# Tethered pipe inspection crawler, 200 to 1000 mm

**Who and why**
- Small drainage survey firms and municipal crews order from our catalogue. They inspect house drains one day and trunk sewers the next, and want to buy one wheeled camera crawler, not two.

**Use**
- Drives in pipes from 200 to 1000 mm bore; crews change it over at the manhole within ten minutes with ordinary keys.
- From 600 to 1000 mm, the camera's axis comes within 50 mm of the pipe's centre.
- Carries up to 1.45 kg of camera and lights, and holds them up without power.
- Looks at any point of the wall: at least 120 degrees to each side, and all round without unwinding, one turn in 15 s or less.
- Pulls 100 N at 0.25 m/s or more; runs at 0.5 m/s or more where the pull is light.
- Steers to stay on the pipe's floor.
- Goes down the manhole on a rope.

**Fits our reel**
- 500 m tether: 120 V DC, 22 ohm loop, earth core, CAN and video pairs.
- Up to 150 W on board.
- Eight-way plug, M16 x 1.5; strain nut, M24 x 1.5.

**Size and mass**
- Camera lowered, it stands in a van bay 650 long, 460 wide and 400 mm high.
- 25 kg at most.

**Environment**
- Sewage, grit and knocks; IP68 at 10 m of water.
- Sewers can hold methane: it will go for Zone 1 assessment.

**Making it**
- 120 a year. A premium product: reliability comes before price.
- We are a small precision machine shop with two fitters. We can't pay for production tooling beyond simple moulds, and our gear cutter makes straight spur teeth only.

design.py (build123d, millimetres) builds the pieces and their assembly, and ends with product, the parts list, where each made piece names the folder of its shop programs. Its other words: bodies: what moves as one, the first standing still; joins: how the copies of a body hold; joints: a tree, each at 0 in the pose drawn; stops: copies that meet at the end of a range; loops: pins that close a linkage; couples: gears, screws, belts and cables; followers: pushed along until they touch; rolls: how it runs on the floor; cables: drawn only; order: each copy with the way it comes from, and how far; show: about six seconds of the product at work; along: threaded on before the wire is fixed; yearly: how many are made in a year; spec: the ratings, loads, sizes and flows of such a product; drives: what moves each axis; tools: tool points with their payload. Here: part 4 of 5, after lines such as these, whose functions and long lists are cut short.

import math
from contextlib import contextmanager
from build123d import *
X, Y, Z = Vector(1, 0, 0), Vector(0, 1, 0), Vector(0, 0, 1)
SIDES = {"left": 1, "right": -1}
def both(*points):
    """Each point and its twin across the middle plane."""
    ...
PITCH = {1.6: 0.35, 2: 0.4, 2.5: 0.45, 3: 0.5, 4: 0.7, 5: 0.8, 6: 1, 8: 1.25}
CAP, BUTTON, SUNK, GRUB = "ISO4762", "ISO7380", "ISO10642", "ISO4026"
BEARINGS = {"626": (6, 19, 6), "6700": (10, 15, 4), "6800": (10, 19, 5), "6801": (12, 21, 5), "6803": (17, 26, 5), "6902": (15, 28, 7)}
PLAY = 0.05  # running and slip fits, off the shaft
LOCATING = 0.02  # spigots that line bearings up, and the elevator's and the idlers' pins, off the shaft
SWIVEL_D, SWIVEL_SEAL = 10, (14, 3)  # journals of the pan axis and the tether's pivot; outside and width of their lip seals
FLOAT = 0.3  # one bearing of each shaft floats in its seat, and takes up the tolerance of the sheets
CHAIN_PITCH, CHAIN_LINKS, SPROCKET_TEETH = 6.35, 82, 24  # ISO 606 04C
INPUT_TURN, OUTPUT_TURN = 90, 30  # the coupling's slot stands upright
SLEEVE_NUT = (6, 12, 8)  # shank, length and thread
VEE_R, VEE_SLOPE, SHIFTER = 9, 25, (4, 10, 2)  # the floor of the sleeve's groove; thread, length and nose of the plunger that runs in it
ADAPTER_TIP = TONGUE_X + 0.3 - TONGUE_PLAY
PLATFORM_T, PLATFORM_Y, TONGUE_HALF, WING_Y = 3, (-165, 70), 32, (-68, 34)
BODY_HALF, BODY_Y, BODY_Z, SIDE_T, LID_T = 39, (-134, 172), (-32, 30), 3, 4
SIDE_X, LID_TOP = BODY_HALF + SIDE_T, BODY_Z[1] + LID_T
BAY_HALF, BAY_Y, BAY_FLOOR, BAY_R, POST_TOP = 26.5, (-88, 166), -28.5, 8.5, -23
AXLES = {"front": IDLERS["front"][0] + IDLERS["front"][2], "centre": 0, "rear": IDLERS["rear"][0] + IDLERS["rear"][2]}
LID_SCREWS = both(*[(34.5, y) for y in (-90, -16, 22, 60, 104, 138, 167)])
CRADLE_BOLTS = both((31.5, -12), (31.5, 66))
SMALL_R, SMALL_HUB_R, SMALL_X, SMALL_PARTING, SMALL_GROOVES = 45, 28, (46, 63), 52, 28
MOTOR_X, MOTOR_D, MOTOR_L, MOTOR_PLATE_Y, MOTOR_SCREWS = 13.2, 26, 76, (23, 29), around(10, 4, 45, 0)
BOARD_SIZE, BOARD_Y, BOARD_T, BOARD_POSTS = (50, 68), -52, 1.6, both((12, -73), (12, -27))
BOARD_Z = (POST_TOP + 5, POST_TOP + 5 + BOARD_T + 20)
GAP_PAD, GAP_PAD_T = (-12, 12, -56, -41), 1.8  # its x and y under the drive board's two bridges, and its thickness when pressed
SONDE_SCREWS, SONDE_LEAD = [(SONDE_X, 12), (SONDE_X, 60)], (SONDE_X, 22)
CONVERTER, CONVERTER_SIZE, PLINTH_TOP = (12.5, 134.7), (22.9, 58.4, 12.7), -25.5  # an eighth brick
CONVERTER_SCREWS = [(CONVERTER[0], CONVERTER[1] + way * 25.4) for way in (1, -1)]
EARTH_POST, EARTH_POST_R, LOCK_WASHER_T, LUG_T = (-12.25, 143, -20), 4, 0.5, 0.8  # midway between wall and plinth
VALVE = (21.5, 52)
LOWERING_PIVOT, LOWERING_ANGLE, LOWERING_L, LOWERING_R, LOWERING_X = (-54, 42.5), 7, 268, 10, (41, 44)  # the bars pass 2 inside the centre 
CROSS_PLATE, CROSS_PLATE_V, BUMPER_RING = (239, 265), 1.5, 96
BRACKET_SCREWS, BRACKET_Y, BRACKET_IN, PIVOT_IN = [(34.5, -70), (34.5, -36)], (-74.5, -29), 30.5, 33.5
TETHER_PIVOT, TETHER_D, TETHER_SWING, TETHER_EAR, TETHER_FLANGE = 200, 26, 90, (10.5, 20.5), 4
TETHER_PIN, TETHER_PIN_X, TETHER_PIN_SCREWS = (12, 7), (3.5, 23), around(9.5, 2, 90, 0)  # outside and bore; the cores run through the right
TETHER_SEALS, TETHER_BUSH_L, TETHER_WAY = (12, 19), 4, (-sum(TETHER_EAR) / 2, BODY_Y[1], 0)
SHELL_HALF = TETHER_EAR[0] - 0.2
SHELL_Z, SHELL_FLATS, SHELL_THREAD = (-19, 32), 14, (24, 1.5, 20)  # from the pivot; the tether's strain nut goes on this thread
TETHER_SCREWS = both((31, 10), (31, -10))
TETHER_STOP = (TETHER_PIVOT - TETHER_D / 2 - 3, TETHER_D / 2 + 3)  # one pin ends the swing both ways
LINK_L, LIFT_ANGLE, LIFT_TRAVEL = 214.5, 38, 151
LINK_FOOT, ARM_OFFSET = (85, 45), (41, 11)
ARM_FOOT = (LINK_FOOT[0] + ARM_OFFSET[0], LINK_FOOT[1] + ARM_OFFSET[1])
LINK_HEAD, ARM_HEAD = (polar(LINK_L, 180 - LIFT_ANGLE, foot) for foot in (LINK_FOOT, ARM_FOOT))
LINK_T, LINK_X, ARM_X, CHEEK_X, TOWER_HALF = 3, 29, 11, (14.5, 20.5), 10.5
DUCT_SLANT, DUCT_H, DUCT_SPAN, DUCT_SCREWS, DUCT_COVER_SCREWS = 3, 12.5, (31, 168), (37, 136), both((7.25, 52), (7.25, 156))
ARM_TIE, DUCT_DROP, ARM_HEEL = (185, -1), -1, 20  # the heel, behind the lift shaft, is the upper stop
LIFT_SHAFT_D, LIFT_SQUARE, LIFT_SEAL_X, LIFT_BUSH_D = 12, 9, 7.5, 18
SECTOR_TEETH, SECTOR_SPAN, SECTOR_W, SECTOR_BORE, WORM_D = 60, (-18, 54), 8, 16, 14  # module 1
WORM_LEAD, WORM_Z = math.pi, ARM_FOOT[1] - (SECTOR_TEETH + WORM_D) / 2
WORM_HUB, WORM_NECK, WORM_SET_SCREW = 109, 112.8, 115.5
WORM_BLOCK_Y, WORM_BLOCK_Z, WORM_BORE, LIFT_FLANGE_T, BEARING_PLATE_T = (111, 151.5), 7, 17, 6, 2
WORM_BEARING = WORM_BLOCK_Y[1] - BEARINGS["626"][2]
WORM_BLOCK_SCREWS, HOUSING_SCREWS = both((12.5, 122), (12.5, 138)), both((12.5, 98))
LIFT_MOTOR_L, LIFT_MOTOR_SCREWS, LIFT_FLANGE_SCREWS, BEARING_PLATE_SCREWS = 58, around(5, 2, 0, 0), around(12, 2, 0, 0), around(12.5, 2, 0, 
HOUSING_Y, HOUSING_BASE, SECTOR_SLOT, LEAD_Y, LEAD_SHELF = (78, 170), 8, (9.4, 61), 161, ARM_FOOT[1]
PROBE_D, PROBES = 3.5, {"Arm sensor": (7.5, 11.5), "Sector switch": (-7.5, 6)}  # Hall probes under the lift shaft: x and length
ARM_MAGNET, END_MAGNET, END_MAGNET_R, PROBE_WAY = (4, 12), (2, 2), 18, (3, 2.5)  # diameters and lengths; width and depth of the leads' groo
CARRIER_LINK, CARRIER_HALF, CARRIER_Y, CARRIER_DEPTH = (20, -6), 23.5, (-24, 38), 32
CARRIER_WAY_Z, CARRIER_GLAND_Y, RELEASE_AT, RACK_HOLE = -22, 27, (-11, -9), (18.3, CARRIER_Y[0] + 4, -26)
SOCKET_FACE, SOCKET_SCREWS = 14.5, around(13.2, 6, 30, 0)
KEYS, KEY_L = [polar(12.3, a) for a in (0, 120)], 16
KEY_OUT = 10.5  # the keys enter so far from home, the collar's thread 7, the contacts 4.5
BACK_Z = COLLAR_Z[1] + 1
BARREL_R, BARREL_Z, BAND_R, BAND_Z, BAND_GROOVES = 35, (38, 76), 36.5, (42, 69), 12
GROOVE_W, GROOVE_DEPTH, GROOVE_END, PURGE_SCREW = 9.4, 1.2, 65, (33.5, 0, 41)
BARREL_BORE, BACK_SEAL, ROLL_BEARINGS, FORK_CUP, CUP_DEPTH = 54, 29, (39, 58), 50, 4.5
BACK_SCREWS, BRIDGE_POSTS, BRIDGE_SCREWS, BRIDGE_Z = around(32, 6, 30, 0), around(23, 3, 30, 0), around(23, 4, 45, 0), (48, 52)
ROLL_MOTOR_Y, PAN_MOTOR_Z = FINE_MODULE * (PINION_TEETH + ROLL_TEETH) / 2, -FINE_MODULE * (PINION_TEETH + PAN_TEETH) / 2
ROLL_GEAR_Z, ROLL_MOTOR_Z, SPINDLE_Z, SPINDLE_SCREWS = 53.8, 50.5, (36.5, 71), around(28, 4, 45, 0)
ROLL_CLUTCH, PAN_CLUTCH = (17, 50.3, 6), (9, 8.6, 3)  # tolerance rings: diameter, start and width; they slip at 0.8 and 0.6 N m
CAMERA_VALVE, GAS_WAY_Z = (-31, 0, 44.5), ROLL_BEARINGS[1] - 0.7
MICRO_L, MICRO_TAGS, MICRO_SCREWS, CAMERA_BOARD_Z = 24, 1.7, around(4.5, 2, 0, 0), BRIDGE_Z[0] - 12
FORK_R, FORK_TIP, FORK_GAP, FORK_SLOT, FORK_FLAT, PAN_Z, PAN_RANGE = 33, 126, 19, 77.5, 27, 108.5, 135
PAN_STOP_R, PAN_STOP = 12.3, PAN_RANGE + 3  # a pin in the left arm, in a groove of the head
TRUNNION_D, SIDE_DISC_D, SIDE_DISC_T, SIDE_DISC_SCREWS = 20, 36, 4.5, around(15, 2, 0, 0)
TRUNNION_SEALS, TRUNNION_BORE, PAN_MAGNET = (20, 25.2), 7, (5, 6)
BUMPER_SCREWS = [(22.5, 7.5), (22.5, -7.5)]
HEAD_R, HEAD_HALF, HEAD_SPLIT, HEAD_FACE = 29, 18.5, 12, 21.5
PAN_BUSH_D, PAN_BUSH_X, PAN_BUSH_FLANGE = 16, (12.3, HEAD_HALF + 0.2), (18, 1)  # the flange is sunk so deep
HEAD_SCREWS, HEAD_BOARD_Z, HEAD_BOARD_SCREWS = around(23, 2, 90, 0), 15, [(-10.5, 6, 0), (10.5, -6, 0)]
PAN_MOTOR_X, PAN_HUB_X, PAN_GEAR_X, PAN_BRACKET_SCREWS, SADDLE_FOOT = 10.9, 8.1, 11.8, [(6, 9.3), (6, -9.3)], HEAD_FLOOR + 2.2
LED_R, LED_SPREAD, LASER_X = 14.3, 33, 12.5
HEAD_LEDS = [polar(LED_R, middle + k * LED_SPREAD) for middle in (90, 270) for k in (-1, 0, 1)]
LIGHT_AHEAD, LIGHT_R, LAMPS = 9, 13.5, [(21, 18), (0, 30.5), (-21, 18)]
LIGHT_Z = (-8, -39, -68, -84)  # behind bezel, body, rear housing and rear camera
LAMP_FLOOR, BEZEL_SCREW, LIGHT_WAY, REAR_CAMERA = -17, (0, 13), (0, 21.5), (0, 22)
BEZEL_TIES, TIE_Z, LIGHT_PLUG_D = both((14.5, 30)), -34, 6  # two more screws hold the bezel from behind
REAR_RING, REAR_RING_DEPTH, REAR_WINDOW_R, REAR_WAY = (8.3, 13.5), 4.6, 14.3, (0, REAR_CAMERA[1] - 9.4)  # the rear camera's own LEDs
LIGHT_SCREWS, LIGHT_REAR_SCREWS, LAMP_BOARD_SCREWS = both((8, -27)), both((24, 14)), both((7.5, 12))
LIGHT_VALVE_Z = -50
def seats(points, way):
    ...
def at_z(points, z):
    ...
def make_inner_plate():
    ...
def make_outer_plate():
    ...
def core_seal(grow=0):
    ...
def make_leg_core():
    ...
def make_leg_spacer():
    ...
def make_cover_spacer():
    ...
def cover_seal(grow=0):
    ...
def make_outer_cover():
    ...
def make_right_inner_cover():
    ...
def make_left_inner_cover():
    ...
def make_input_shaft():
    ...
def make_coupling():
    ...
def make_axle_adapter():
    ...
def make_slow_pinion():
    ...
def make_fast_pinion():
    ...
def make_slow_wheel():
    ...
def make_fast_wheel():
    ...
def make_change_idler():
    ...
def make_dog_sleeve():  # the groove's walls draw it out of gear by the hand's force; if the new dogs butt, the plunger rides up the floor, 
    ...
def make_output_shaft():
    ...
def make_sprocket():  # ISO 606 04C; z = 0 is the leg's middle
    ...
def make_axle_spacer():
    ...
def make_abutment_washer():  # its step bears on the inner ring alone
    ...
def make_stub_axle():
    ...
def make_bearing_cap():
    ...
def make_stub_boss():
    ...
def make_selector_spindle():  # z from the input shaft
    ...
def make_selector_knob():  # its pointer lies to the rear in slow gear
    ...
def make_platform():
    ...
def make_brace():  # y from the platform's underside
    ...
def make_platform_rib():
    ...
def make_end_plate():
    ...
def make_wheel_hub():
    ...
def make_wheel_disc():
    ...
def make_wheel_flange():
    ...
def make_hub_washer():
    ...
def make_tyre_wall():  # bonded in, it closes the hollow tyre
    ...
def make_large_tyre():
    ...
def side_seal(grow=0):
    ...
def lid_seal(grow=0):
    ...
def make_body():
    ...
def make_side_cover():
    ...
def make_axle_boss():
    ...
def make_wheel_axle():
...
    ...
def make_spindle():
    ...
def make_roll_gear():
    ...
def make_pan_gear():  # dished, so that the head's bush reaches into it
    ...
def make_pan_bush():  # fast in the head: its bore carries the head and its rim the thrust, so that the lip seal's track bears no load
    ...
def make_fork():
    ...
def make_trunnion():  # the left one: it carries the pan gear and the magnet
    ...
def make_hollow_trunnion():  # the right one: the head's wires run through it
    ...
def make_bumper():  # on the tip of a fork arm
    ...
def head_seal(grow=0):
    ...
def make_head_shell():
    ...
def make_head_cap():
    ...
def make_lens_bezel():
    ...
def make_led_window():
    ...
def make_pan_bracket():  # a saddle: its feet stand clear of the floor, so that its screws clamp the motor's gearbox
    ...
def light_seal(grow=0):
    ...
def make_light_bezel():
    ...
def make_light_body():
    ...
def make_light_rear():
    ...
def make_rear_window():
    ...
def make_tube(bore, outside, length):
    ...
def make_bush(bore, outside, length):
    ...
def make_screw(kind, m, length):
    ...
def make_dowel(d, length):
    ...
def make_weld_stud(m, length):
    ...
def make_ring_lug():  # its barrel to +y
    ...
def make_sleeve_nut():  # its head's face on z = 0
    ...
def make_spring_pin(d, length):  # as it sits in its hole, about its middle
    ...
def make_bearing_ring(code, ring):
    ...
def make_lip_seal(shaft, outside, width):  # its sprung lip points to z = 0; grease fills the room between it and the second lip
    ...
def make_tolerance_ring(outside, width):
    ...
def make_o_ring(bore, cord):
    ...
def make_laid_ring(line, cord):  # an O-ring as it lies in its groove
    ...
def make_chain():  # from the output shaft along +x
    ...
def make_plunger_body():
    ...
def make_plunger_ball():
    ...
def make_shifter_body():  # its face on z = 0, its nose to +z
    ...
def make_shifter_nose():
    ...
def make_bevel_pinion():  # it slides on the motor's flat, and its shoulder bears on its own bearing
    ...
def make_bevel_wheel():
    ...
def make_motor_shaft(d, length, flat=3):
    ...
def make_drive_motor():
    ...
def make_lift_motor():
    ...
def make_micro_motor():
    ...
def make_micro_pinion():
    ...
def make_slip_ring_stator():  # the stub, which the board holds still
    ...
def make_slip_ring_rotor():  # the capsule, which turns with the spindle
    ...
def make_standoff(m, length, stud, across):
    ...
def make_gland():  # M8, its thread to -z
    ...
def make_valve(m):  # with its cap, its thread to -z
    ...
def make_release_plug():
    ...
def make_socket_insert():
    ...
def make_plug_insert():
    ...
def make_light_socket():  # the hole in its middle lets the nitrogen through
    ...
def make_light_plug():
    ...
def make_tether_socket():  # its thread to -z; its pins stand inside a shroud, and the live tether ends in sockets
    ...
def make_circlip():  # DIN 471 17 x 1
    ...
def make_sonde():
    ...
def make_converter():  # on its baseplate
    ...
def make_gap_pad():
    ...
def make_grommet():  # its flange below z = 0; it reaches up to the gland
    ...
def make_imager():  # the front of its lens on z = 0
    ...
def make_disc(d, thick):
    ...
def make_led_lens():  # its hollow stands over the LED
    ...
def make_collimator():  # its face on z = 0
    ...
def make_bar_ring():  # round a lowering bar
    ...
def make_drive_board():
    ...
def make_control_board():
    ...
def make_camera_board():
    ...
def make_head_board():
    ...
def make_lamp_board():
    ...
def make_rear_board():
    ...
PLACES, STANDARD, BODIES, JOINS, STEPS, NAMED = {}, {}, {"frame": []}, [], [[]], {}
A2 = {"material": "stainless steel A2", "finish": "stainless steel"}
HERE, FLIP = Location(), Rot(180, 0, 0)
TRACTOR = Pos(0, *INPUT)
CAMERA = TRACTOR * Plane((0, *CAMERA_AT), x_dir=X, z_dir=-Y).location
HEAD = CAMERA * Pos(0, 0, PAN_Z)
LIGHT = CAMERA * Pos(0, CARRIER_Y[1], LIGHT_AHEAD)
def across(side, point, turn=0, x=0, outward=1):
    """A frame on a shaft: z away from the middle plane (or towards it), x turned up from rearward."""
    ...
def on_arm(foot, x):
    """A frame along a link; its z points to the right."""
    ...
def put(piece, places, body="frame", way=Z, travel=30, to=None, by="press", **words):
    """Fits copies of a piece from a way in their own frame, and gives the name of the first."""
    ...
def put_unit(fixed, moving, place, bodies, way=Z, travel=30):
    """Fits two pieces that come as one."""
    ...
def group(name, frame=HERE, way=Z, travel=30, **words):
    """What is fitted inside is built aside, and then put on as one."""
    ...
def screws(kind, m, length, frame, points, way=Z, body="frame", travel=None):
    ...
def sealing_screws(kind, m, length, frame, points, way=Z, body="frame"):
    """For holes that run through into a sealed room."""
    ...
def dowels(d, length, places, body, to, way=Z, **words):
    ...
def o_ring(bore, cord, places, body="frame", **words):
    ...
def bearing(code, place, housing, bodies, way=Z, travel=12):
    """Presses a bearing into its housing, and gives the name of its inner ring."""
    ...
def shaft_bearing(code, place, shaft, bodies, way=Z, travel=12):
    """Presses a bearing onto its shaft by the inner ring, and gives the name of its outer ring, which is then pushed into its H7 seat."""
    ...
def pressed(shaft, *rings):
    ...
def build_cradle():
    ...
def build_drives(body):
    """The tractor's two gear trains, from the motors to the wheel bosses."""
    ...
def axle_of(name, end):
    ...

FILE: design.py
def build_tether():
    shell = TRACTOR * Plane((0, TETHER_PIVOT, 0), x_dir=-X, z_dir=Y).location
    with group("tether fork", way=Y):
        NAMED["tether stop"] = dowels(6, 40, TRACTOR * across(1, TETHER_STOP, 0, -20), "frame", put("Tether fork", TRACTOR), **A2)
        with group("tether connector", shell, travel=40):
            NAMED["tether shell"] = put("Tether shell", shell, "tether")
            put("Tether socket", shell * Pos(0, 0, SHELL_Z[1]), "tether")
            for side in (1, -1):
                floor = TRACTOR * across(side, (TETHER_PIVOT, 0), 0, SHELL_HALF - SWIVEL_SEAL[1] - 0.1)
                put("Bush 10x12x4", floor * Pos(0, 0, -TETHER_BUSH_L), "tether", travel=10, to=NAMED["tether shell"])
                put("Lip seal 10x14x3", floor, "tether", travel=5, to=NAMED["tether shell"])
        for name, side in SIDES.items():
            place = TRACTOR * across(side, (TETHER_PIVOT, 0), 180)
            with group(f"{name} tether pin", place, travel=20):
                put("Tether pin", place)
                o_ring(10.2, 1, [place * Pos(0, 0, x) for x in TETHER_SEALS])
            screws(CAP, 3, 8, place, at_z(TETHER_PIN_SCREWS, TETHER_PIN_X[1]))
        o_ring(7, 1, TRACTOR * seats([TETHER_WAY], Y)[0] * Pos(0, 0, 0.25), way=-Z, travel=5)
    screws(CAP, 4, 10, TRACTOR, [(x, BODY_Y[1] + TETHER_FLANGE, z) for x, z in TETHER_SCREWS], Y)


def build_electrics():
    """The drive board's leads are plugged in before the control board covers it."""
    def fit_board(piece, z, floor, post):
        put(post, [TRACTOR * Pos(*p, floor) for p in BOARD_POSTS], travel=60)
        put(piece, TRACTOR * Pos(0, BOARD_Y, z), travel=55)

    put("Gap pad", TRACTOR * Pos(0, 0, BOARD_Z[0] - GAP_PAD_T), travel=60, to=NAMED["body"], by="glue")  # by its own adhesive face
    fit_board("Drive board", BOARD_Z[0], POST_TOP, "Standoff M3x5")
    put("Converter", TRACTOR * Pos(0, 0, PLINTH_TOP), travel=60)  # on thermal paste
    screws(CAP, 3, 16, TRACTOR, at_z(CONVERTER_SCREWS, PLINTH_TOP + CONVERTER_SIZE[2]))
    post = TRACTOR * Pos(*EARTH_POST)  # the earth core's own bond: on bare metal, without threadlocker
    put("Lock washer", post, travel=55)
    put("Earth lug", post * Pos(0, 0, LOCK_WASHER_T), travel=55)
    screws(CAP, 4, 8, post, [(0, 0, LOCK_WASHER_T + LUG_T)])
    build_tether()
    fit_board("Control board", BOARD_Z[1], BOARD_Z[0] + BOARD_T, "Standoff M3x20")
    screws(CAP, 3, 6, TRACTOR, at_z(BOARD_POSTS, BOARD_Z[1] + BOARD_T))


def build_lid():
    """The lid with the lift drive, which hangs from it."""
    lid = put("Lid", TRACTOR)
    shaft, on_worm = on_arm(ARM_FOOT, 0), lambda y: TRACTOR * Plane((0, y, WORM_Z), x_dir=X, z_dir=Y).location
    with group("lift housing", travel=15):
        housing = put("Lift housing", TRACTOR)
        with group("sector", path=[[0, 0, -40]]):
            NAMED["sector"] = put("Sector", shaft, "arm")
            put("End magnet", [shaft * Pos(*p) * FLIP for p in end_magnets()], "arm", -Z, 5, NAMED["sector"], "glue")  # one with north out, one with south
            ring = put("Tolerance ring 16x8", shaft * Pos(0, 0, -SECTOR_W / 2), "arm", travel=10, to=NAMED["sector"])
        with group("lift shaft", shaft):
            axle = put("Lift shaft", shaft, "arm")
            pressed(axle, ring)
            put("Arm magnet", shaft * seats([(0, -ARM_MAGNET[1] / 2, 0)], Y)[0], "arm", travel=15, to=axle, by="glue")
            o_ring(9.2, 1.5, [shaft * Pos(0, 0, side * LIFT_SEAL_X) for side in (1, -1)], "arm")
        for side in (1, -1):
            put("Lift bush", TRACTOR * across(side, ARM_FOOT), travel=12, to=housing, by="glue")  # retaining compound, which also seals
        for probe, (x, _) in PROBES.items():
            put(probe, TRACTOR * Pos(x, ARM_FOOT[0], LID_TOP), way=-Z, travel=15, to=housing, by="glue")
        put("Housing seal", TRACTOR * Pos(0, 0, LID_TOP + 0.4), way=-Z)
        put("Gland", TRACTOR * Pos(0, LEAD_Y, LEAD_SHELF))
    screws(CAP, 3, 8, TRACTOR, at_z(HOUSING_SCREWS, BODY_Z[1]), -Z)
    put("Grommet", TRACTOR * Pos(0, LEAD_Y, BODY_Z[1]), way=-Z, travel=22, to=lid)
    with group("worm drive", way=-Z):
        flange, worm, rear = on_worm(WORM_BLOCK_Y[0] - LIFT_FLANGE_T), on_worm(ARM_FOOT[0]), on_worm(WORM_BLOCK_Y[1])
        ring = bearing("626", on_worm(WORM_BEARING), put("Worm block", TRACTOR), ("frame", "worm"))  # it takes the thrust both ways
        put("Bearing plate", rear, travel=10)
        screws(CAP, 3, 8, rear, at_z(BEARING_PLATE_SCREWS, BEARING_PLATE_T))
        with group("lift motor", flange, -Z, 45):
            holder = put("Lift motor flange", flange)
            NAMED["lift motor"] = put_unit("Lift motor", "Lift motor shaft", flange, ("frame", "worm"), -Z, 15)
            screws(CAP, 2, 4, flange, at_z(LIFT_MOTOR_SCREWS, 1.5))
            with group("worm and bearing", worm, travel=12):
                NAMED["worm"] = put("Worm", worm, "worm")
                pressed(holder, shaft_bearing("6700", on_worm(WORM_NECK - BEARINGS["6700"][2]), NAMED["worm"], ("frame", "worm"), -Z))
            screws(GRUB, 3, 4, on_worm(WORM_SET_SCREW), [(5, 0, 0)], X, "worm")
        screws(CAP, 3, 10, flange, LIFT_FLANGE_SCREWS, -Z)
        pressed(NAMED["worm"], ring)
        put("Thrust washer", rear, "worm", travel=8)
        screws(CAP, 3, 6, rear, [(0, 0, 0.8)], body="worm")
    screws(CAP, 3, 30, TRACTOR, at_z(WORM_BLOCK_SCREWS, WORM_BLOCK_Z), -Z)
    put("Fill valve", TRACTOR * Pos(*VALVE, LID_TOP))
    o_ring(7, 1, [TRACTOR * Pos(*p, LID_TOP - 0.25) for p in (SONDE_LEAD, *SONDE_SCREWS)], travel=5)
    put("Sonde", TRACTOR * Pos(0, 0, LID_TOP))
    screws(CAP, 3, 10, TRACTOR, at_z(SONDE_SCREWS, BODY_Z[1]), -Z)


def build_elevator():
    plate = lambda foot, side, x: on_arm(foot, x + LINK_T if side > 0 else -x)
    for name, side in SIDES.items():
        place, end = plate(ARM_FOOT, side, ARM_X), TRACTOR * across(side, ARM_FOOT, 0, ARM_X + LINK_T)
        with group(f"{name} arm plate", end, travel=6):
            put("Bush 6x8x3", place * Pos(LINK_L, 0, 0), "arm", to=put("Arm plate", place, "arm"))
        put("Large washer M4", end, "arm", travel=5)
        screws(BUTTON, 4, 6, end, [(0, 0, 1)], body="arm")
    duct = on_arm(ARM_FOOT, 0) * Pos(0, DUCT_DROP, 0) * Rot(0, 0, DUCT_SLANT) * Rot(-90, 0, 0)
    put("Duct", duct, "arm")
    put("Arm tie", on_arm(ARM_FOOT, 0) * Pos(*ARM_TIE), "arm", -Y)
    for side in (1, -1):
        screws(BUTTON, 3, 10, on_arm(ARM_FOOT, 0), at_z([ARM_TIE] + [on_duct(along) for along in DUCT_SCREWS], side * (ARM_X + LINK_T)), Z * side, "arm")
    put("Duct cover", duct * Pos(0, 0, DUCT_H - 1), "arm")
    screws(BUTTON, 3, 8, duct, [(along, x, DUCT_H) for x, along in DUCT_COVER_SCREWS], body="arm")
    with group("carrier", CAMERA, travel=40):
        carrier = put("Carrier", CAMERA, "carrier")
        put("Light socket", CAMERA * seats([(0, CARRIER_Y[1], CARRIER_WAY_Z)], Y)[0], "carrier", travel=8, to=carrier, by="glue")
        put("Gland", CAMERA * Pos(0, CARRIER_GLAND_Y, -CARRIER_DEPTH) * FLIP, "carrier")
        put("Release plug", CAMERA * seats([(CARRIER_HALF - 2, *RELEASE_AT)], X)[0], "carrier")
        with group("camera socket", CAMERA):
            socket = put("Camera socket", CAMERA, "carrier")
            o_ring(18.5, 1, CAMERA * Pos(0, 0, -2), "carrier")
            put("Socket insert", CAMERA * Pos(0, 0, SOCKET_FACE), "carrier", to=socket, by="glue")
            o_ring(17, 1, CAMERA * Pos(0, 0, SOCKET_FACE - 0.25), "carrier", travel=5)
        screws(CAP, 2.5, 16, CAMERA, at_z(SOCKET_SCREWS, SOCKET_FACE - 4), body="carrier")
    for body, point, holder in (("frame", LINK_FOOT, "Lift housing-1"), ("carrier", LINK_HEAD, carrier)):
        put("Link pin", TRACTOR * across(1, point), body, travel=55, to=holder, by="glue")  # retaining compound, which leaves no play
    for name, side in SIDES.items():
        put("Arm pin", TRACTOR * across(side, ARM_HEAD), "carrier", travel=14)
        ends = {"frame": TRACTOR * across(side, LINK_FOOT), "carrier": TRACTOR * across(side, LINK_HEAD)}
        for body, end in ends.items():
            put("Link spacer", end, body, travel=13)
        place, link = plate(LINK_FOOT, side, LINK_X), f"{name} link"
        with group(link, way=X * side, travel=6):
            put("Bush 6x8x3", [place, place * Pos(LINK_L, 0, 0)], link, to=put("Link", place, link))
        for body, end in ends.items():
            put("Washer M4", end * Pos(0, 0, LINK_X + LINK_T + 0.1), body, travel=5)
            screws(BUTTON, 4, 6, end, [(0, 0, LINK_X + LINK_T + 0.9)], body=body)


def build_lowering_arm():
    for name, side in SIDES.items():
        put(f"{name.title()} bracket", TRACTOR)
        screws(SUNK, 3, 8, TRACTOR, [(side * x, y, LID_TOP) for x, y in BRACKET_SCREWS], travel=40)
    arm = lambda x: TRACTOR * across(1, LOWERING_PIVOT, LOWERING_ANGLE, x)
    with group("lowering arm", travel=40):
        plate = put("Cross plate", arm(0) * Plane((0, CROSS_PLATE_V, 0), x_dir=Z, z_dir=Y).location, "lowering arm")
        for side in (1, -1):
            put("Lowering bar", arm(LOWERING_X[0] if side > 0 else -LOWERING_X[1]), "lowering arm", Z * side, to=plate, by="weld")
        for k, side in enumerate((1, -1), 1):
            put("Bar ring", arm(side * sum(LOWERING_X) / 2) * Plane((BUMPER_RING, 0, 0), x_dir=Y, z_dir=X).location, "lowering arm", -Z, 110, f"Lowering bar-{k}")  # held by its stretch
    for side in (1, -1):
        put("Pivot screw", TRACTOR * across(side, LOWERING_PIVOT), travel=12)


def build_tractor():
    NAMED["body"] = put("Body", TRACTOR)
    turns = build_drives(NAMED["body"])
    build_electrics()
    put("Lid seal", TRACTOR * Pos(0, 0, BODY_Z[1] - 0.4))
    with group("lid", travel=35):
        build_lid()
    screws(SUNK, 3, 8, TRACTOR, at_z(LID_SCREWS, LID_TOP))
    build_elevator()
    build_lowering_arm()
    for name, side in SIDES.items():
        for end in ("front", "rear"):
            place, turning = TRACTOR * across(side, (AXLES[end], 0), turns[end]), axle_of(name, end)
            with group(f"{name} {end} small wheel", place, travel=15):
                put("Small tyre", place, turning, to=put("Small hub", place, turning), by="overmould")
            put("Wheel lock", place, turning, travel=10)
            screws(CAP, 5, 12, place, [(0, 0, SMALL_X[1] - 2)], body=turning)
        place = TRACTOR * across(side, (0, 0), INPUT_TURN)
        put("Axle adapter", place, axle_of(name, "centre"), travel=10)
        screws(SUNK, 5, 20, place, [(0, 0, ADAPTER_TIP)], body=axle_of(name, "centre"))


def micro_drive(name, motor, place, bodies, pinion_at, plate=None):
    """Fits a micro gear motor, screws it to its plate if it has one so thick, and presses its pinion on."""
    NAMED[f"{name} motor"] = put_unit(motor, f"{motor} shaft", place, bodies, -Z, 10)
    if plate:
        screws(CAP, 1.6, 3, place, at_z(MICRO_SCREWS, plate), body=bodies[0])
    NAMED[f"{name} pinion"] = put("Micro pinion", place * Pos(0, 0, pinion_at), bodies[1], travel=6, to=NAMED[f"{name} motor"][1])

def build_head():
    """The fork with the panning head between its arms."""
    fork, on_pan_axis = put("Fork", CAMERA, "fork"), lambda side: HEAD * Plane((0, 0, 0), x_dir=Z, z_dir=X * side).location
    with group("head shell", HEAD, travel=55):
        shell = put("Head shell", HEAD, "head")
        with group("pan drive", HEAD, travel=35):
            micro_drive("pan", "Pan motor", HEAD * Plane((PAN_MOTOR_X, 0, PAN_MOTOR_Z), x_dir=Y, z_dir=X).location, ("head", "pan motor"), PAN_GEAR_X - PAN_MOTOR_X)
        put("Pan bracket", HEAD, "head", travel=35, to=NAMED["pan motor"][0], by="clamp")
        screws(CAP, 2, 5, HEAD, at_z(PAN_BRACKET_SCREWS, SADDLE_FOOT), body="head")
        NAMED["pan gear"] = put("Pan gear", on_pan_axis(1), "fork", X)
        for name, side in SIDES.items():
            with group(f"{name} pan bush", on_pan_axis(side), travel=10):
                bush = put("Pan bush", on_pan_axis(side), "head", to=shell, by="glue")  # retaining compound, which also seals
                put("Lip seal 10x14x3", on_pan_axis(side) * Pos(0, 0, PAN_BUSH_X[1] - SWIVEL_SEAL[1] - 0.1), "head", travel=5, to=bush)
    dowels(2, 10, HEAD * seats([(FORK_FLAT - 10, 0, -PAN_STOP_R)], X)[0], "fork", fork, **A2)
    for name, side in SIDES.items():
        place = on_pan_axis(side)
        with group(f"{name} trunnion", place, travel=25):
            disc = put("Trunnion" if side > 0 else "Hollow trunnion", place, "fork")
            if side > 0:
                pressed(NAMED["pan gear"], put("Tolerance ring 9x3", place * Pos(0, 0, PAN_CLUTCH[1]), "fork", to=disc, in_place="opened"))
                put("Pan magnet", place * Pos(0, 0, PAN_HUB_X), "fork", -Z, 8, disc, "glue")
            else:
                o_ring(18.5, 1, [place * Pos(0, 0, z) for z in TRUNNION_SEALS], "fork")
        screws(CAP, 2, 5, place, at_z(SIDE_DISC_SCREWS, FORK_FLAT + 1.5), body="fork")
    put("Head seal", HEAD * Pos(0, 0, HEAD_SPLIT - 0.25), "head")
    with group("head cap", HEAD, travel=20):
        cap, floor = put("Head cap", HEAD, "head"), HEAD_BOARD_Z + BOARD_T
        put("Head board", HEAD * Pos(0, 0, HEAD_BOARD_Z), "head", -Z)
        screws(CAP, 2, 4, HEAD, at_z(HEAD_BOARD_SCREWS, HEAD_BOARD_Z), -Z, "head")
        put("Imager", HEAD * Pos(0, 0, HEAD_FACE - 2.6), "head", -Z)
        put("Laser", [HEAD * Pos(x, 0, HEAD_FACE - 9) for x in (LASER_X, -LASER_X)], "head", -Z, to=cap, by="glue")
        put("Laser window", [HEAD * Pos(x, 0, HEAD_FACE - 1) for x in (LASER_X, -LASER_X)], "head", to=cap, by="glue")
        put("LED lens", [HEAD * Pos(*p, floor) for p in HEAD_LEDS], "head")
        put("LED window", [HEAD * Pos(0, 0, HEAD_FACE - 1.5) * Rot(0, 0, a) for a in (0, 180)], "head", to=cap, by="glue")
        put("Sapphire window", HEAD * Pos(0, 0, HEAD_FACE - 2.5), "head", to=cap, by="glue")
        put("Lens bezel", HEAD, "head", to=cap, by="glue")
    screws(CAP, 2, 6, HEAD, at_z(HEAD_SCREWS, HEAD_SPLIT + 2), body="head")
    put("Bumper", [CAMERA, CAMERA * Rot(0, 0, 180)], "fork")
    screws(CAP, 2, 5, CAMERA, at_z(both(*BUMPER_SCREWS), FORK_TIP + 1.5), body="fork")
    with group("spindle", CAMERA, -Z):
        NAMED["spindle"] = put("Spindle", CAMERA, "fork")
        o_ring(48.5, 1, CAMERA * Pos(0, 0, SPINDLE_Z[1] + 1.4), "fork")
        NAMED["slip ring"], rotor = put_unit("Slip ring stator", "Slip ring rotor", CAMERA, ("carrier", "fork"), -Z, 22)
        JOINS.append([rotor, NAMED["spindle"], "glue"])
        put("Roll magnet", CAMERA * Pos(0, 0, SPINDLE_Z[0]), "fork", -Z, 8, NAMED["spindle"], "glue")
    screws(CAP, 2, 6, CAMERA, at_z(SPINDLE_SCREWS, SPINDLE_Z[1] - 1.4), -Z, "fork")


def build_camera():
    at = lambda z: CAMERA * Pos(0, 0, z)
    barrel = put("Barrel", CAMERA, "carrier")
    rings = [bearing("6803", at(ROLL_BEARINGS[1]), barrel, ("carrier", "fork"), Z, 25)]
    put("Lip seal 20x26x4", at(ROLL_BEARINGS[1] + 5), "carrier", to=barrel)
    with group("fork and head", CAMERA, travel=45):
        build_head()
    clutch = put("Tolerance ring 17x6", at(ROLL_CLUTCH[1]), "fork", to=NAMED["spindle"], in_place="opened")
    NAMED["roll gear"] = put("Roll gear", CAMERA, "fork", -Z, to=clutch)
    with group("bridge", CAMERA, -Z):
        rings.append(bearing("6803", at(ROLL_BEARINGS[0]), put("Bridge", CAMERA, "carrier"), ("carrier", "fork"), -Z))
        motor = at(ROLL_MOTOR_Z) * Pos(0, ROLL_MOTOR_Y, 0)
        micro_drive("roll", "Micro motor", motor, ("carrier", "roll motor"), ROLL_GEAR_Z - ROLL_MOTOR_Z, BRIDGE_Z[1] - ROLL_MOTOR_Z)
    pressed(NAMED["spindle"], *rings)
    screws(CAP, 2, 8, CAMERA, at_z(BRIDGE_SCREWS, BRIDGE_Z[0]), -Z, "carrier")
    put("Circlip", at(ROLL_BEARINGS[0] - 1) * Rot(0, 0, 90), "fork", in_place="opened")
    put("Standoff M2x12", [CAMERA * place for place in seats(at_z(BRIDGE_POSTS, BRIDGE_Z[0]), -Z)], "carrier")
    put("Camera board", at(CAMERA_BOARD_Z) * Rot(0, 180, 0), "carrier", to=NAMED["slip ring"], by="glue")  # a bead of silicone, which lets the stub run true
    screws(CAP, 2, 4, CAMERA, at_z(BRIDGE_POSTS, CAMERA_BOARD_Z - BOARD_T), -Z, "carrier")
    o_ring(57, 1, at(BARREL_Z[0] + 0.25), "carrier", way=-Z)
    with group("camera back", CAMERA, -Z):
        put("Camera back", CAMERA, "carrier")
        with group("plug", CAMERA, -Z):  # tightened to 25 N m by a key that fits its two pins, with threadlocker; the rotate axis is zeroed after it
            flange = put("Plug flange", CAMERA, "carrier")
            dowels(3, KEY_L, [CAMERA * Pos(*p, SOCKET_FACE - KEY_OUT) for p in KEYS], "carrier", flange, -Z, **A2)
            put("Plug insert", at(SOCKET_FACE), "carrier", -Z, to=flange, by="glue")
            put("Collar", CAMERA, "carrier")
            o_ring(20, 1.5, at(BACK_Z + 1), "carrier")
    screws(CAP, 2, 6, CAMERA, at_z(BACK_SCREWS, BARREL_Z[0] - 2), -Z, "carrier")
    put("Camera valve", CAMERA * seats([CAMERA_VALVE], -X)[0], "carrier")
    sealing_screws(CAP, 2, 4, CAMERA, [PURGE_SCREW], X, "carrier")


def build_light():
    at = lambda point, z: LIGHT * Pos(*point, z)
    put("Light plug", LIGHT * seats([(0, 0, CARRIER_WAY_Z - LIGHT_AHEAD)], Y)[0], "carrier", -Z, 8, put("Light body", LIGHT, "carrier"), "glue")
    put("Lamp board", at((0, 0), LAMP_FLOOR), "carrier")
    screws(CAP, 2, 5, LIGHT, at_z(LAMP_BOARD_SCREWS, LAMP_FLOOR + BOARD_T), body="carrier")
    put("Light seal", at((0, 0), LIGHT_Z[0] - 0.25), "carrier")
    with group("light bezel", LIGHT):
        put("Collimator", [at(p, -1.5) for p in LAMPS], "carrier", -Z, to=put("Light bezel", LIGHT, "carrier"), by="glue")
    sealing_screws(CAP, 3, 20, LIGHT, [(*BEZEL_SCREW, -3)], Z, "carrier")
    sealing_screws(CAP, 3, 30, LIGHT, at_z(BEZEL_TIES, TIE_Z), -Z, "carrier")
    with group("rear camera", LIGHT, -Z):
        rear = put("Light rear", LIGHT, "carrier")
        put("Imager", at(REAR_CAMERA, LIGHT_Z[3] + 2.1) * FLIP, "carrier", -Z, 50)
        put("Sapphire window", at(REAR_CAMERA, LIGHT_Z[3] + 1), "carrier", -Z, to=rear, by="glue")
        put("Rear board", at(REAR_CAMERA, LIGHT_Z[3] + REAR_RING_DEPTH) * FLIP, "carrier", travel=8, to=rear, by="glue")  # heat-conducting adhesive
        put("Rear window", at(REAR_CAMERA, LIGHT_Z[3]), "carrier", -Z, 5, rear, "glue")
        put("Camera valve", LIGHT * seats([(0, LAMPS[1][1] + LIGHT_R - 1, LIGHT_VALVE_Z)], Y)[0], "carrier")
        o_ring(23.5, 1, at(REAR_CAMERA, LIGHT_Z[1] - 0.25), "carrier", travel=5)
    screws(CAP, 3, 16, LIGHT, at_z(LIGHT_REAR_SCREWS, LIGHT_Z[1] - 10), -Z, "carrier")


# Every screw in metal but the earth screw is set with medium threadlocker. Dowels that carry idlers take retaining compound, and stainless threads
# and pivots that run on stainless take anti-seize paste.
build_cradle()
with group("tractor", travel=80):
    build_tractor()
screws(CAP, 5, 10, TRACTOR, at_z(CRADLE_BOLTS, BODY_Z[0] - PLATFORM_T), -Z)
with group("camera", CAMERA):
    build_camera()
o_ring(7, 1, CAMERA * seats([(0, CARRIER_Y[1] - 0.25, CARRIER_WAY_Z)], Y)[0], "carrier", travel=5)
with group("light", LIGHT, Y):
    build_light()
screws(CAP, 3, 18, LIGHT, [(x, 12, z) for x, z in LIGHT_SCREWS], Y, "carrier")


def copies(piece, shape):
    return [place * shape for place in PLACES[piece]]


if __name__ == "__main__":
    assembly = Compound(children=[
        *copies("Platform", make_platform()),  # Platform
        *copies("Platform rib", make_platform_rib()),  # Platform rib
        *copies("Brace", make_brace()),  # Brace
        *copies("End plate", make_end_plate()),  # End plate
        *copies("Left inner cover", make_left_inner_cover()),  # Left inner cover
        *copies("Lip seal 12x19x4", make_lip_seal(12, 19, 4)),  # Lip seal 12x19x4
        *copies("Cover seal", make_laid_ring(cover_seal(), 1.5)),  # Cover seal
        *copies("Change idler", make_change_idler()),  # Change idler
        *copies("Bush 8x10x6", make_bush(8, 10, 6)),  # Bush 8x10x6
        *copies("Slow wheel", make_slow_wheel()),  # Slow wheel
        *copies("Slow pinion", make_slow_pinion()),  # Slow pinion
        *copies("Inner plate", make_inner_plate()),  # Inner plate
        *copies("Weld stud M4x8", make_weld_stud(4, 8)),  # Weld stud M4x8
        *copies("Sleeve nut", make_sleeve_nut()),  # Sleeve nut
        *copies("Bearing cap", make_bearing_cap()),  # Bearing cap
        *copies("Leg core", make_leg_core()),  # Leg core
        *copies("Cover spacer", make_cover_spacer()),  # Cover spacer
        *copies("Leg spacer", make_leg_spacer()),  # Leg spacer
        *copies("Core seal", make_laid_ring(core_seal(), 1.5)),  # Core seal
        *copies("Input shaft", make_input_shaft()),  # Input shaft
        *copies("Output shaft", make_output_shaft()),  # Output shaft
        *copies("Sprocket", make_sprocket()),  # Sprocket
        *copies("Stub axle", make_stub_axle()),  # Stub axle
        *copies("Axle spacer", make_axle_spacer()),  # Axle spacer
        *copies("Abutment washer", make_abutment_washer()),  # Abutment washer
        *copies("Chain", make_chain()),  # Chain
        *copies("Dog sleeve", make_dog_sleeve()),  # Dog sleeve
        *copies("Plunger body", make_plunger_body()),  # Plunger body
        *copies("Plunger ball", make_plunger_ball()),  # Plunger ball
        *copies("Selector spindle", make_selector_spindle()),  # Selector spindle
        *copies("Shifter body", make_shifter_body()),  # Shifter body
        *copies("Shifter nose", make_shifter_nose()),  # Shifter nose
        *copies("Selector knob", make_selector_knob()),  # Selector knob
        *copies("Outer plate", make_outer_plate()),  # Outer plate
        *copies("Fast wheel", make_fast_wheel()),  # Fast wheel
        *copies("Fast pinion", make_fast_pinion()),  # Fast pinion
        *copies("Outer cover", make_outer_cover()),  # Outer cover
        *copies("Stub boss", make_stub_boss()),  # Stub boss
        *copies("Lip seal 15x24x4", make_lip_seal(15, 24, 4)),  # Lip seal 15x24x4
        *copies("Coupling", make_coupling()),  # Coupling
        *copies("Spring pin 3x32", make_spring_pin(3, 32)),  # Spring pin 3x32
        *copies("Large tyre", make_large_tyre()),  # Large tyre
        *copies("Tyre wall", make_tyre_wall()),  # Tyre wall
        *copies("Wheel disc", make_wheel_disc()),  # Wheel disc
        *copies("Wheel flange", make_wheel_flange()),  # Wheel flange
        *copies("Wheel hub", make_wheel_hub()),  # Wheel hub
        *copies("Hub washer", make_hub_washer()),  # Hub washer
        *copies("Right inner cover", make_right_inner_cover()),  # Right inner cover
        *copies("Body", make_body()),  # Body
        *copies("Bevel wheel", make_bevel_wheel()),  # Bevel wheel
        *copies("Wheel axle", make_wheel_axle()),  # Wheel axle
        *copies("Axle gear", make_axle_gear()),  # Axle gear
        *copies("Shim 10x13x0.5", make_tube(10.05, 13, 0.5)),  # Shim 10x13x0.5
        *copies("Centre axle", make_centre_axle()),  # Centre axle
        *copies("Spring pin 3x18", make_spring_pin(3, 18)),  # Spring pin 3x18
        *copies("Motor plate", make_motor_plate()),  # Motor plate
        *copies("Drive motor", make_drive_motor()),  # Drive motor
        *copies("Drive motor shaft", make_motor_shaft(6, 18)),  # Drive motor shaft
        *copies("Pinion plate", make_pinion_plate()),  # Pinion plate
        *copies("Bevel pinion", make_bevel_pinion()),  # Bevel pinion
        *copies("Front idler", make_front_idler()),  # Front idler
        *copies("Bush 6x8x6", make_bush(6, 8, 6)),  # Bush 6x8x6
        *copies("Rear idler", make_rear_idler()),  # Rear idler
        *copies("Side seal", make_laid_ring(side_seal(), 1.5)),  # Side seal
        *copies("Side cover", make_side_cover()),  # Side cover
        *copies("Axle boss", make_axle_boss()),  # Axle boss
        *copies("Shim 17x21x0.3", make_tube(17, 20.9, FLOAT)),  # Shim 17x21x0.3
        *copies("Gap pad", make_gap_pad()),  # Gap pad
        *copies("Standoff M3x5", make_standoff(3, 5, 6, 5.5)),  # Standoff M3x5
        *copies("Drive board", make_drive_board()),  # Drive board
        *copies("Converter", make_converter()),  # Converter
        *copies("Lock washer", make_tube(4.3, 8, LOCK_WASHER_T)),  # Lock washer
        *copies("Earth lug", make_ring_lug()),  # Earth lug
        *copies("Tether fork", make_tether_fork()),  # Tether fork
        *copies("Tether shell", make_tether_shell()),  # Tether shell
        *copies("Tether socket", make_tether_socket()),  # Tether socket
        *copies("Bush 10x12x4", make_bush(SWIVEL_D, SWIVEL_D + 2, TETHER_BUSH_L)),  # Bush 10x12x4
        *copies("Lip seal 10x14x3", make_lip_seal(SWIVEL_D, *SWIVEL_SEAL)),  # Lip seal 10x14x3
        *copies("Tether pin", make_tether_pin()),  # Tether pin
        *copies("Standoff M3x20", make_standoff(3, 20, 5, 5.5)),  # Standoff M3x20
        *copies("Control board", make_control_board()),  # Control board
        *copies("Lid seal", make_laid_ring(lid_seal(), 1.5)),  # Lid seal
        *copies("Lid", make_lid()),  # Lid
        *copies("Lift housing", make_lift_housing()),  # Lift housing
        *copies("Sector", make_sector()),  # Sector
        *copies("End magnet", make_disc(END_MAGNET[0] - PLAY, END_MAGNET[1])),  # End magnet
        *copies("Tolerance ring 16x8", make_tolerance_ring(SECTOR_BORE, SECTOR_W)),  # Tolerance ring 16x8
        *copies("Lift shaft", make_lift_shaft()),  # Lift shaft
        *copies("Arm magnet", make_disc(ARM_MAGNET[0] - PLAY, ARM_MAGNET[1])),  # Arm magnet
        *copies("Lift bush", make_lift_bush()),  # Lift bush
        *copies("Arm sensor", make_disc(PROBE_D - PLAY, PROBES["Arm sensor"][1])),  # Arm sensor
        *copies("Sector switch", make_disc(PROBE_D - PLAY, PROBES["Sector switch"][1])),  # Sector switch
        *copies("Housing seal", make_laid_ring(housing_seal(), 1.5)),  # Housing seal
        *copies("Gland", make_gland()),  # Gland
        *copies("Grommet", make_grommet()),  # Grommet
        *copies("Worm block", make_worm_block()),  # Worm block
        *copies("Bearing plate", make_bearing_plate()),  # Bearing plate
        *copies("Lift motor flange", make_lift_motor_flange()),  # Lift motor flange
        *copies("Lift motor", make_lift_motor()),  # Lift motor
        *copies("Lift motor shaft", make_motor_shaft(3, 12)),  # Lift motor shaft
        *copies("Worm", make_worm()),  # Worm
        *copies("Thrust washer", make_tube(3.2, 9, 0.8)),  # Thrust washer
        *copies("Fill valve", make_valve(8)),  # Fill valve
        *copies("Sonde", make_sonde()),  # Sonde
        *copies("Arm plate", make_arm_plate()),  # Arm plate
        *copies("Bush 6x8x3", make_bush(6, 8, 3)),  # Bush 6x8x3
        *copies("Large washer M4", make_tube(4.3, 12, 1)),  # Large washer M4
        *copies("Duct", make_duct()),  # Duct
        *copies("Arm tie", make_arm_tie()),  # Arm tie
        *copies("Duct cover", make_duct_cover()),  # Duct cover
        *copies("Carrier", make_carrier()),  # Carrier
        *copies("Light socket", make_light_socket()),  # Light socket
        *copies("Release plug", make_release_plug()),  # Release plug
        *copies("Camera socket", make_camera_socket()),  # Camera socket
        *copies("Socket insert", make_socket_insert()),  # Socket insert
        *copies("Link pin", make_link_pin()),  # Link pin
        *copies("Arm pin", make_arm_pin()),  # Arm pin
        *copies("Link spacer", make_link_spacer()),  # Link spacer
        *copies("Link", make_link()),  # Link
        *copies("Washer M4", make_tube(4.3, 9, 0.8)),  # Washer M4
        *copies("Left bracket", make_left_bracket()),  # Left bracket
        *copies("Right bracket", make_right_bracket()),  # Right bracket
        *copies("Cross plate", make_cross_plate()),  # Cross plate
        *copies("Lowering bar", make_lowering_bar()),  # Lowering bar
        *copies("Bar ring", make_bar_ring()),  # Bar ring
        *copies("Pivot screw", make_pivot_screw()),  # Pivot screw
        *copies("Small hub", make_small_hub()),  # Small hub
        *copies("Small tyre", make_small_tyre()),  # Small tyre
        *copies("Wheel lock", make_wheel_lock()),  # Wheel lock
        *copies("Axle adapter", make_axle_adapter()),  # Axle adapter
        *copies("Barrel", make_barrel()),  # Barrel
        *copies("Lip seal 20x26x4", make_lip_seal(20, 26, 4)),  # Lip seal 20x26x4
        *copies("Fork", make_fork()),  # Fork
        *copies("Head shell", make_head_shell()),  # Head shell
        *copies("Pan motor", make_micro_motor()),  # Pan motor
        *copies("Pan motor shaft", make_motor_shaft(3, 3.9, flat=0.8)),  # Pan motor shaft
        *copies("Micro pinion", make_micro_pinion()),  # Micro pinion
        *copies("Pan bracket", make_pan_bracket()),  # Pan bracket
        *copies("Pan gear", make_pan_gear()),  # Pan gear
        *copies("Pan bush", make_pan_bush()),  # Pan bush
        *copies("Trunnion", make_trunnion()),  # Trunnion
        *copies("Hollow trunnion", make_hollow_trunnion()),  # Hollow trunnion
        *copies("Tolerance ring 9x3", make_tolerance_ring(PAN_CLUTCH[0] + PLAY, PAN_CLUTCH[2])),  # Tolerance ring 9x3
        *copies("Pan magnet", make_disc(PAN_MAGNET[0] - PLAY, PAN_MAGNET[1])),  # Pan magnet
        *copies("Head seal", make_laid_ring(head_seal(), 1)),  # Head seal
        *copies("Head cap", make_head_cap()),  # Head cap
        *copies("Head board", make_head_board()),  # Head board
        *copies("Imager", make_imager()),  # Imager
        *copies("Laser", make_disc(3.95, 8)),  # Laser
        *copies("Laser window", make_disc(5.95, 1)),  # Laser window
        *copies("LED lens", make_led_lens()),  # LED lens
        *copies("LED window", make_led_window()),  # LED window
        *copies("Sapphire window", make_disc(13.95, 1)),  # Sapphire window
        *copies("Lens bezel", make_lens_bezel()),  # Lens bezel
        *copies("Bumper", make_bumper()),  # Bumper
        *copies("Spindle", make_spindle()),  # Spindle
        *copies("Slip ring stator", make_slip_ring_stator()),  # Slip ring stator
        *copies("Slip ring rotor", make_slip_ring_rotor()),  # Slip ring rotor
        *copies("Roll magnet", make_tube(6, 12, 2)),  # Roll magnet
        *copies("Tolerance ring 17x6", make_tolerance_ring(ROLL_CLUTCH[0] + PLAY, ROLL_CLUTCH[2])),  # Tolerance ring 17x6
        *copies("Roll gear", make_roll_gear()),  # Roll gear
        *copies("Bridge", make_bridge()),  # Bridge
        *copies("Micro motor", make_micro_motor()),  # Micro motor
        *copies("Micro motor shaft", make_motor_shaft(3, 6.2)),  # Micro motor shaft
        *copies("Circlip", make_circlip()),  # Circlip
        *copies("Standoff M2x12", make_standoff(2, 12, 3, 4)),  # Standoff M2x12
        *copies("Camera board", make_camera_board()),  # Camera board
        *copies("Camera back", make_camera_back()),  # Camera back
        *copies("Collar", make_collar()),  # Collar
        *copies("Plug flange", make_plug_flange()),  # Plug flange
        *copies("Plug insert", make_plug_insert()),  # Plug insert
        *copies("Camera valve", make_valve(5)),  # Camera valve
        *copies("Light body", make_light_body()),  # Light body
        *copies("Light plug", make_light_plug()),  # Light plug
        *copies("Lamp board", make_lamp_board()),  # Lamp board
        *copies("Light seal", make_laid_ring(light_seal(), 1)),  # Light seal
        *copies("Light bezel", make_light_bezel()),  # Light bezel
        *copies("Collimator", make_collimator()),  # Collimator
        *copies("Light rear", make_light_rear()),  # Light rear
        *copies("Rear board", make_rear_board()),  # Rear board
        *copies("Rear window", make_rear_window()),  # Rear window
        *copies("Bearing 626 inner ring", make_bearing_ring("626", "inner")),  # Bearing 626 inner ring
        *copies("Bearing 626 outer ring", make_bearing_ring("626", "outer")),  # Bearing 626 outer ring
        *copies("Bearing 6700 inner ring", make_bearing_ring("6700", "inner")),  # Bearing 6700 inner ring
        *copies("Bearing 6700 outer ring", make_bearing_ring("6700", "outer")),  # Bearing 6700 outer ring
        *copies("Bearing 6800 inner ring", make_bearing_ring("6800", "inner")),  # Bearing 6800 inner ring
        *copies("Bearing 6800 outer ring", make_bearing_ring("6800", "outer")),  # Bearing 6800 outer ring
        *copies("Bearing 6801 inner ring", make_bearing_ring("6801", "inner")),  # Bearing 6801 inner ring
        *copies("Bearing 6801 outer ring", make_bearing_ring("6801", "outer")),  # Bearing 6801 outer ring
        *copies("Bearing 6803 inner ring", make_bearing_ring("6803", "inner")),  # Bearing 6803 inner ring
        *copies("Bearing 6803 outer ring", make_bearing_ring("6803", "outer")),  # Bearing 6803 outer ring
        *copies("Bearing 6902 inner ring", make_bearing_ring("6902", "inner")),  # Bearing 6902 inner ring
        *copies("Bearing 6902 outer ring", make_bearing_ring("6902", "outer")),  # Bearing 6902 outer ring
        *copies("Button screw M3x10", make_screw(BUTTON, 3, 10)),  # Button screw M3x10
        *copies("Button screw M3x8", make_screw(BUTTON, 3, 8)),  # Button screw M3x8
        *copies("Button screw M4x10", make_screw(BUTTON, 4, 10)),  # Button screw M4x10
        *copies("Button screw M4x6", make_screw(BUTTON, 4, 6)),  # Button screw M4x6
        *copies("Button screw M5x10", make_screw(BUTTON, 5, 10)),  # Button screw M5x10
        *copies("Cap screw M1.6x3", make_screw(CAP, 1.6, 3)),  # Cap screw M1.6x3
        *copies("Cap screw M2.5x16", make_screw(CAP, 2.5, 16)),  # Cap screw M2.5x16
        *copies("Cap screw M2x4", make_screw(CAP, 2, 4)),  # Cap screw M2x4
        *copies("Cap screw M2x5", make_screw(CAP, 2, 5)),  # Cap screw M2x5
        *copies("Cap screw M2x6", make_screw(CAP, 2, 6)),  # Cap screw M2x6
        *copies("Cap screw M2x8", make_screw(CAP, 2, 8)),  # Cap screw M2x8
        *copies("Cap screw M3x10", make_screw(CAP, 3, 10)),  # Cap screw M3x10
        *copies("Cap screw M3x16", make_screw(CAP, 3, 16)),  # Cap screw M3x16
        *copies("Cap screw M3x18", make_screw(CAP, 3, 18)),  # Cap screw M3x18
        *copies("Cap screw M3x30", make_screw(CAP, 3, 30)),  # Cap screw M3x30
        *copies("Cap screw M3x6", make_screw(CAP, 3, 6)),  # Cap screw M3x6
        *copies("Cap screw M3x8", make_screw(CAP, 3, 8)),  # Cap screw M3x8
        *copies("Cap screw M4x10", make_screw(CAP, 4, 10)),  # Cap screw M4x10
        *copies("Cap screw M4x14", make_screw(CAP, 4, 14)),  # Cap screw M4x14
        *copies("Cap screw M4x8", make_screw(CAP, 4, 8)),  # Cap screw M4x8
        *copies("Cap screw M5x10", make_screw(CAP, 5, 10)),  # Cap screw M5x10
        *copies("Cap screw M5x12", make_screw(CAP, 5, 12)),  # Cap screw M5x12
        *copies("Countersunk screw M3x10", make_screw(SUNK, 3, 10)),  # Countersunk screw M3x10
        *copies("Countersunk screw M3x12", make_screw(SUNK, 3, 12)),  # Countersunk screw M3x12
        *copies("Countersunk screw M3x8", make_screw(SUNK, 3, 8)),  # Countersunk screw M3x8
        *copies("Countersunk screw M4x20", make_screw(SUNK, 4, 20)),  # Countersunk screw M4x20
        *copies("Countersunk screw M5x20", make_screw(SUNK, 5, 20)),  # Countersunk screw M5x20
        *copies("Countersunk screw M6x16", make_screw(SUNK, 6, 16)),  # Countersunk screw M6x16
        *copies("Dowel 2x10", make_dowel(2, 10)),  # Dowel 2x10
        *copies("Dowel 3x16", make_dowel(3, 16)),  # Dowel 3x16
        *copies("Dowel 3x20", make_dowel(3, 20)),  # Dowel 3x20
        *copies("Dowel 4x8", make_dowel(4, 8)),  # Dowel 4x8
        *copies("Dowel 6x12", make_dowel(6 - LOCATING, 12)),  # Dowel 6x12
        *copies("Dowel 6x40", make_dowel(6, 40)),  # Dowel 6x40
        *copies("Dowel 8x14", make_dowel(8 - LOCATING, 14)),  # Dowel 8x14
        *copies("O-ring 10.2x1", make_o_ring(10.2, 1)),  # O-ring 10.2x1
        *copies("O-ring 17x1", make_o_ring(17, 1)),  # O-ring 17x1
        *copies("O-ring 18.5x1", make_o_ring(18.5, 1)),  # O-ring 18.5x1
        *copies("O-ring 20x1.5", make_o_ring(20, 1.5)),  # O-ring 20x1.5
        *copies("O-ring 23.5x1", make_o_ring(23.5, 1)),  # O-ring 23.5x1
        *copies("O-ring 45x1", make_o_ring(45, 1)),  # O-ring 45x1
        *copies("O-ring 48.5x1", make_o_ring(48.5, 1)),  # O-ring 48.5x1
        *copies("O-ring 50x1", make_o_ring(50, 1)),  # O-ring 50x1
        *copies("O-ring 57x1", make_o_ring(57, 1)),  # O-ring 57x1
        *copies("O-ring 7x1", make_o_ring(7, 1)),  # O-ring 7x1
        *copies("O-ring 9.2x1.5", make_o_ring(9.2, 1.5)),  # O-ring 9.2x1.5
        *copies("Sealing button screw M3x5", make_screw(BUTTON, 3, 5)),  # Sealing button screw M3x5
        *copies("Sealing countersunk screw M3x6", make_screw(SUNK, 3, 6)),  # Sealing countersunk screw M3x6
        *copies("Sealing screw M2x4", make_screw(CAP, 2, 4)),  # Sealing screw M2x4
        *copies("Sealing screw M3x20", make_screw(CAP, 3, 20)),  # Sealing screw M3x20
        *copies("Sealing screw M3x30", make_screw(CAP, 3, 30)),  # Sealing screw M3x30
        *copies("Set screw M3x4", make_screw(GRUB, 3, 4)),  # Set screw M3x4
    ])


# ================================================================ the product
def made(material, finish, *names, **words):
    return {name: {"folder": name.lower().replace(" ", "_"), "material": material, "finish": finish, **words} for name in names}


def bought(what, material, finish, grams, *threads):
    return {"bought": what, "material": material, "finish": finish, "grams": grams, **({"threads": list(threads)} if threads else {})}


def thread(male, d, start, end, at=(0, 0), pitch=None):
    return {"male": male, "d": d, "pitch": pitch or PITCH[d], "from": [*at[:2], start], "to": [*at[:2], end]}


def motor(name, what, grams, shaft_grams, m, holes):
    return {name: bought(what, "steel", "steel", grams, *[thread(False, m, 0, -2 * m, p) for p in holes]), f"{name} shaft": bought(what, "steel", "steel", shaft_grams)}


STAINLESS, SHAFT_STEEL, ALLOY, GEAR_STEEL = "stainless steel 304", "stainless steel 420", "aluminium 6061-T6", "alloy steel 42CrMo4"
BRIGHT, BLACK, RUBBER = "stainless steel", "#17171c anodised", "black rubber"

PIECES = {
    **made(STAINLESS, BRIGHT, "Inner plate", "Outer plate", "Side cover", "Link", "Arm plate", "Duct cover", "Lowering bar", "Cross plate", "Bearing plate",
           "Body", "Left bracket", "Right bracket", "Tether fork", "Tether shell", "Coupling", "Axle adapter", "Selector spindle", "Abutment washer",
           "Wheel lock", "Hub washer", "Lift shaft", "Link spacer", "Arm tie", "Pivot screw", "Arm pin", "Leg spacer", "Cover spacer", "Tether pin",
           "Camera socket", "Collar", "Plug flange", "Spindle", "Trunnion", "Hollow trunnion", "Lens bezel"),
    **made(SHAFT_STEEL, BRIGHT, "Input shaft", "Stub axle", "Wheel axle", "Centre axle", "Link pin"),  # hardened where the seals and bushes run
    **made("aluminium 5052-H32", "aluminium", "Platform", "Brace", "Platform rib", "End plate", "Wheel flange"),
    **made(ALLOY, "aluminium", "Left inner cover", "Right inner cover", "Outer cover", "Bearing cap", "Stub boss", "Axle spacer", "Wheel hub", "Wheel disc",
           "Motor plate", "Pinion plate", "Lift housing", "Worm block", "Lift motor flange", "Bridge", "Pan bracket", "Light rear", "Axle boss", "Small hub",
           "Camera back"),
    **made(ALLOY, BLACK, "Lid", "Carrier", "Barrel", "Fork", "Head shell", "Head cap", "Light bezel", "Light body", "Selector knob"),
    **made(GEAR_STEEL, "steel", "Slow pinion", "Fast pinion", "Slow wheel", "Fast wheel", "Change idler", "Dog sleeve", "Output shaft", "Sprocket",
           "Axle gear", "Front idler", "Rear idler", "Worm"),
    **made("phosphor bronze", "bronze", "Lift bush", "Pan bush"),
    **made("brass C360", "brass", "Roll gear", "Pan gear"),
    **made("acetal (POM)", "black plastic", "Leg core", "Duct"),
    **made("PA12", "#26262a plastic", "Bumper"),
    **made("acrylic", "clear", "LED window", "Rear window"),
    **made("rubber NBR", RUBBER, "Large tyre", "Tyre wall", "Small tyre"),  # carbon-filled, so that it conducts
    **made("FR4", "green plastic", "Drive board", "Control board", "Camera board", "Head board", "Lamp board", "Rear board"),
    **STANDARD,
    **motor("Drive motor", "brushless planetary gear motor 26 mm, 24 V 30 W, 66:1, 110 rpm, 1.9 N m, with Hall sensors", 215, 4.6, 3, MOTOR_SCREWS),
    **motor("Lift motor", "planetary gear motor 16 mm, 24 V 5 W, 45 rpm, 0.6 N m, with encoder", 54, 0.8, 2, LIFT_MOTOR_SCREWS),
    **motor("Micro motor", "micro metal gear motor 12 x 10 mm, 5 V 0.35 A, 20 rpm, 0.18 N m", 10, 0.5, 1.6, MICRO_SCREWS),
    **motor("Pan motor", "micro metal gear motor 12 x 10 mm, short shaft, 5 V 0.35 A, 20 rpm, 0.18 N m", 10, 0.4, 1.6, MICRO_SCREWS),
    "Micro pinion": bought("spur pinion module 0.5, 16 teeth, 3 mm D bore", "brass", "brass", 1),
    "Bevel pinion": bought("bevel gear module 1, 15 teeth, 6 mm D bore, hub ground to 12, hardened", "hardened steel", "steel", 9),
    "Bevel wheel": bought("bevel gear module 1, 30 teeth, bore 10, cross-drilled, hardened", "hardened steel", "steel", 28),
    "Sector": bought("worm wheel module 1, 60 teeth, throated for a single-start worm of 14, CuSn12, bore 16, cut to 72 degrees", "phosphor bronze", "bronze", 49),
    "Chain": bought(f"roller chain 04C-1, simplex, {CHAIN_LINKS} pitches", "steel", "steel", 72),
    "Plunger body": bought("ball plunger M4 x 9, slot, stainless, 4 to 9 N", "stainless steel", BRIGHT, 0.7, thread(True, 4, -9, 0)),
    "Plunger ball": bought("ball plunger M4 x 9, slot, stainless, 4 to 9 N", "hardened stainless steel", BRIGHT, 0.064),
    "Shifter body": bought("spring plunger M4 x 10, hardened pin 2 x 3, stroke 2, stainless, 8 to 20 N", "stainless steel", BRIGHT, 0.7, thread(True, 4, -SHIFTER[1], 0)),
    "Shifter nose": bought("spring plunger M4 x 10, hardened pin 2 x 3, stroke 2, stainless, 8 to 20 N", "hardened stainless steel", BRIGHT, 0.15),
    **{f"Lip seal {d}x{outside}x{width}": bought(f"double-lip rotary shaft seal {d} x {outside} x {width}, NBR, 1 bar", "rubber NBR", RUBBER, 1.5)
       for d, outside, width in ((10, 14, 3), (12, 19, 4), (15, 24, 4), (20, 26, 4))},
    **{f"Tolerance ring {d}x{width}": bought(f"tolerance ring {d} x {width}, slips at {torque} N m", "stainless spring steel", BRIGHT, round(d * width / 160, 1))
       for d, width, torque in ((16, 8, 12), (17, 6, 0.8), (9, 3, 0.6))},
    **{f"Bush {d}x{d + 2}x{length}": bought(f"sintered bronze bush {d} x {d + 2} x {length}", "sintered bronze", "bronze", 1) for d, length in ((10, 4), (8, 6), (6, 6))},
    **{f"Dowel {d}x{length}": bought(f"cylindrical pin {d} x {length}, ground to f7", "steel", "steel", grams)
       for d, length, grams in ((6, 12, 2.6), (8, 14, 5.4))},  # the idlers' pins: their bushes close to H7 as they are pressed in
    "Bush 6x8x3": bought("wrapped plain bush 6 x 8 x 3, bronze-backed PTFE, 250 MPa static", "bronze", "bronze", 0.5),
    "Shim 10x13x0.5": bought("shim ring 10 x 13 x 0.5", "spring steel", "steel", 0.2),
    "Shim 17x21x0.3": bought("shim ring 17 x 21 x 0.3, from a set of 0.1 to 0.6", "spring steel", "steel", 0.3),
    **{f"Spring pin 3x{length}": bought(f"slotted spring pin ISO 8752 3 x {length}, stainless", "stainless spring steel", BRIGHT, length / 30) for length in (18, 32)},
    "Washer M4": {"bought": "ISO7089 M4", **A2},
    "Large washer M4": bought("large washer ISO 7093, 4.3 x 12 x 1, stainless", "stainless steel", BRIGHT, 0.8),
    "Thrust washer": bought("large washer ISO 7093, 3.2 x 9 x 0.8, hardened", "steel", "steel", 0.4),
    "Weld stud M4x8": bought("weld stud ISO 13918 PT, M4 x 8, stainless", "stainless steel", BRIGHT, 0.8, thread(True, 4, 0.8, 8)),
    "Lock washer": bought("toothed lock washer DIN 6797 A 4.3, stainless, pressed flat", "stainless steel", BRIGHT, 0.1),
    "Earth lug": bought("ring cable lug DIN 46234 4-1, for the protective earth", "copper", "tin", 0.6),
    "Sleeve nut": bought("countersunk sleeve nut M4, shank 6 x 12, hexagon socket 2.5, stainless", "stainless steel", BRIGHT, 2,
                         thread(False, 4, -SLEEVE_NUT[1], SLEEVE_NUT[2] - SLEEVE_NUT[1])),
    "Circlip": bought("shaft circlip DIN 471 17 x 1, groove 16.2 x 1.1", "spring steel", "blackened steel", 0.7),
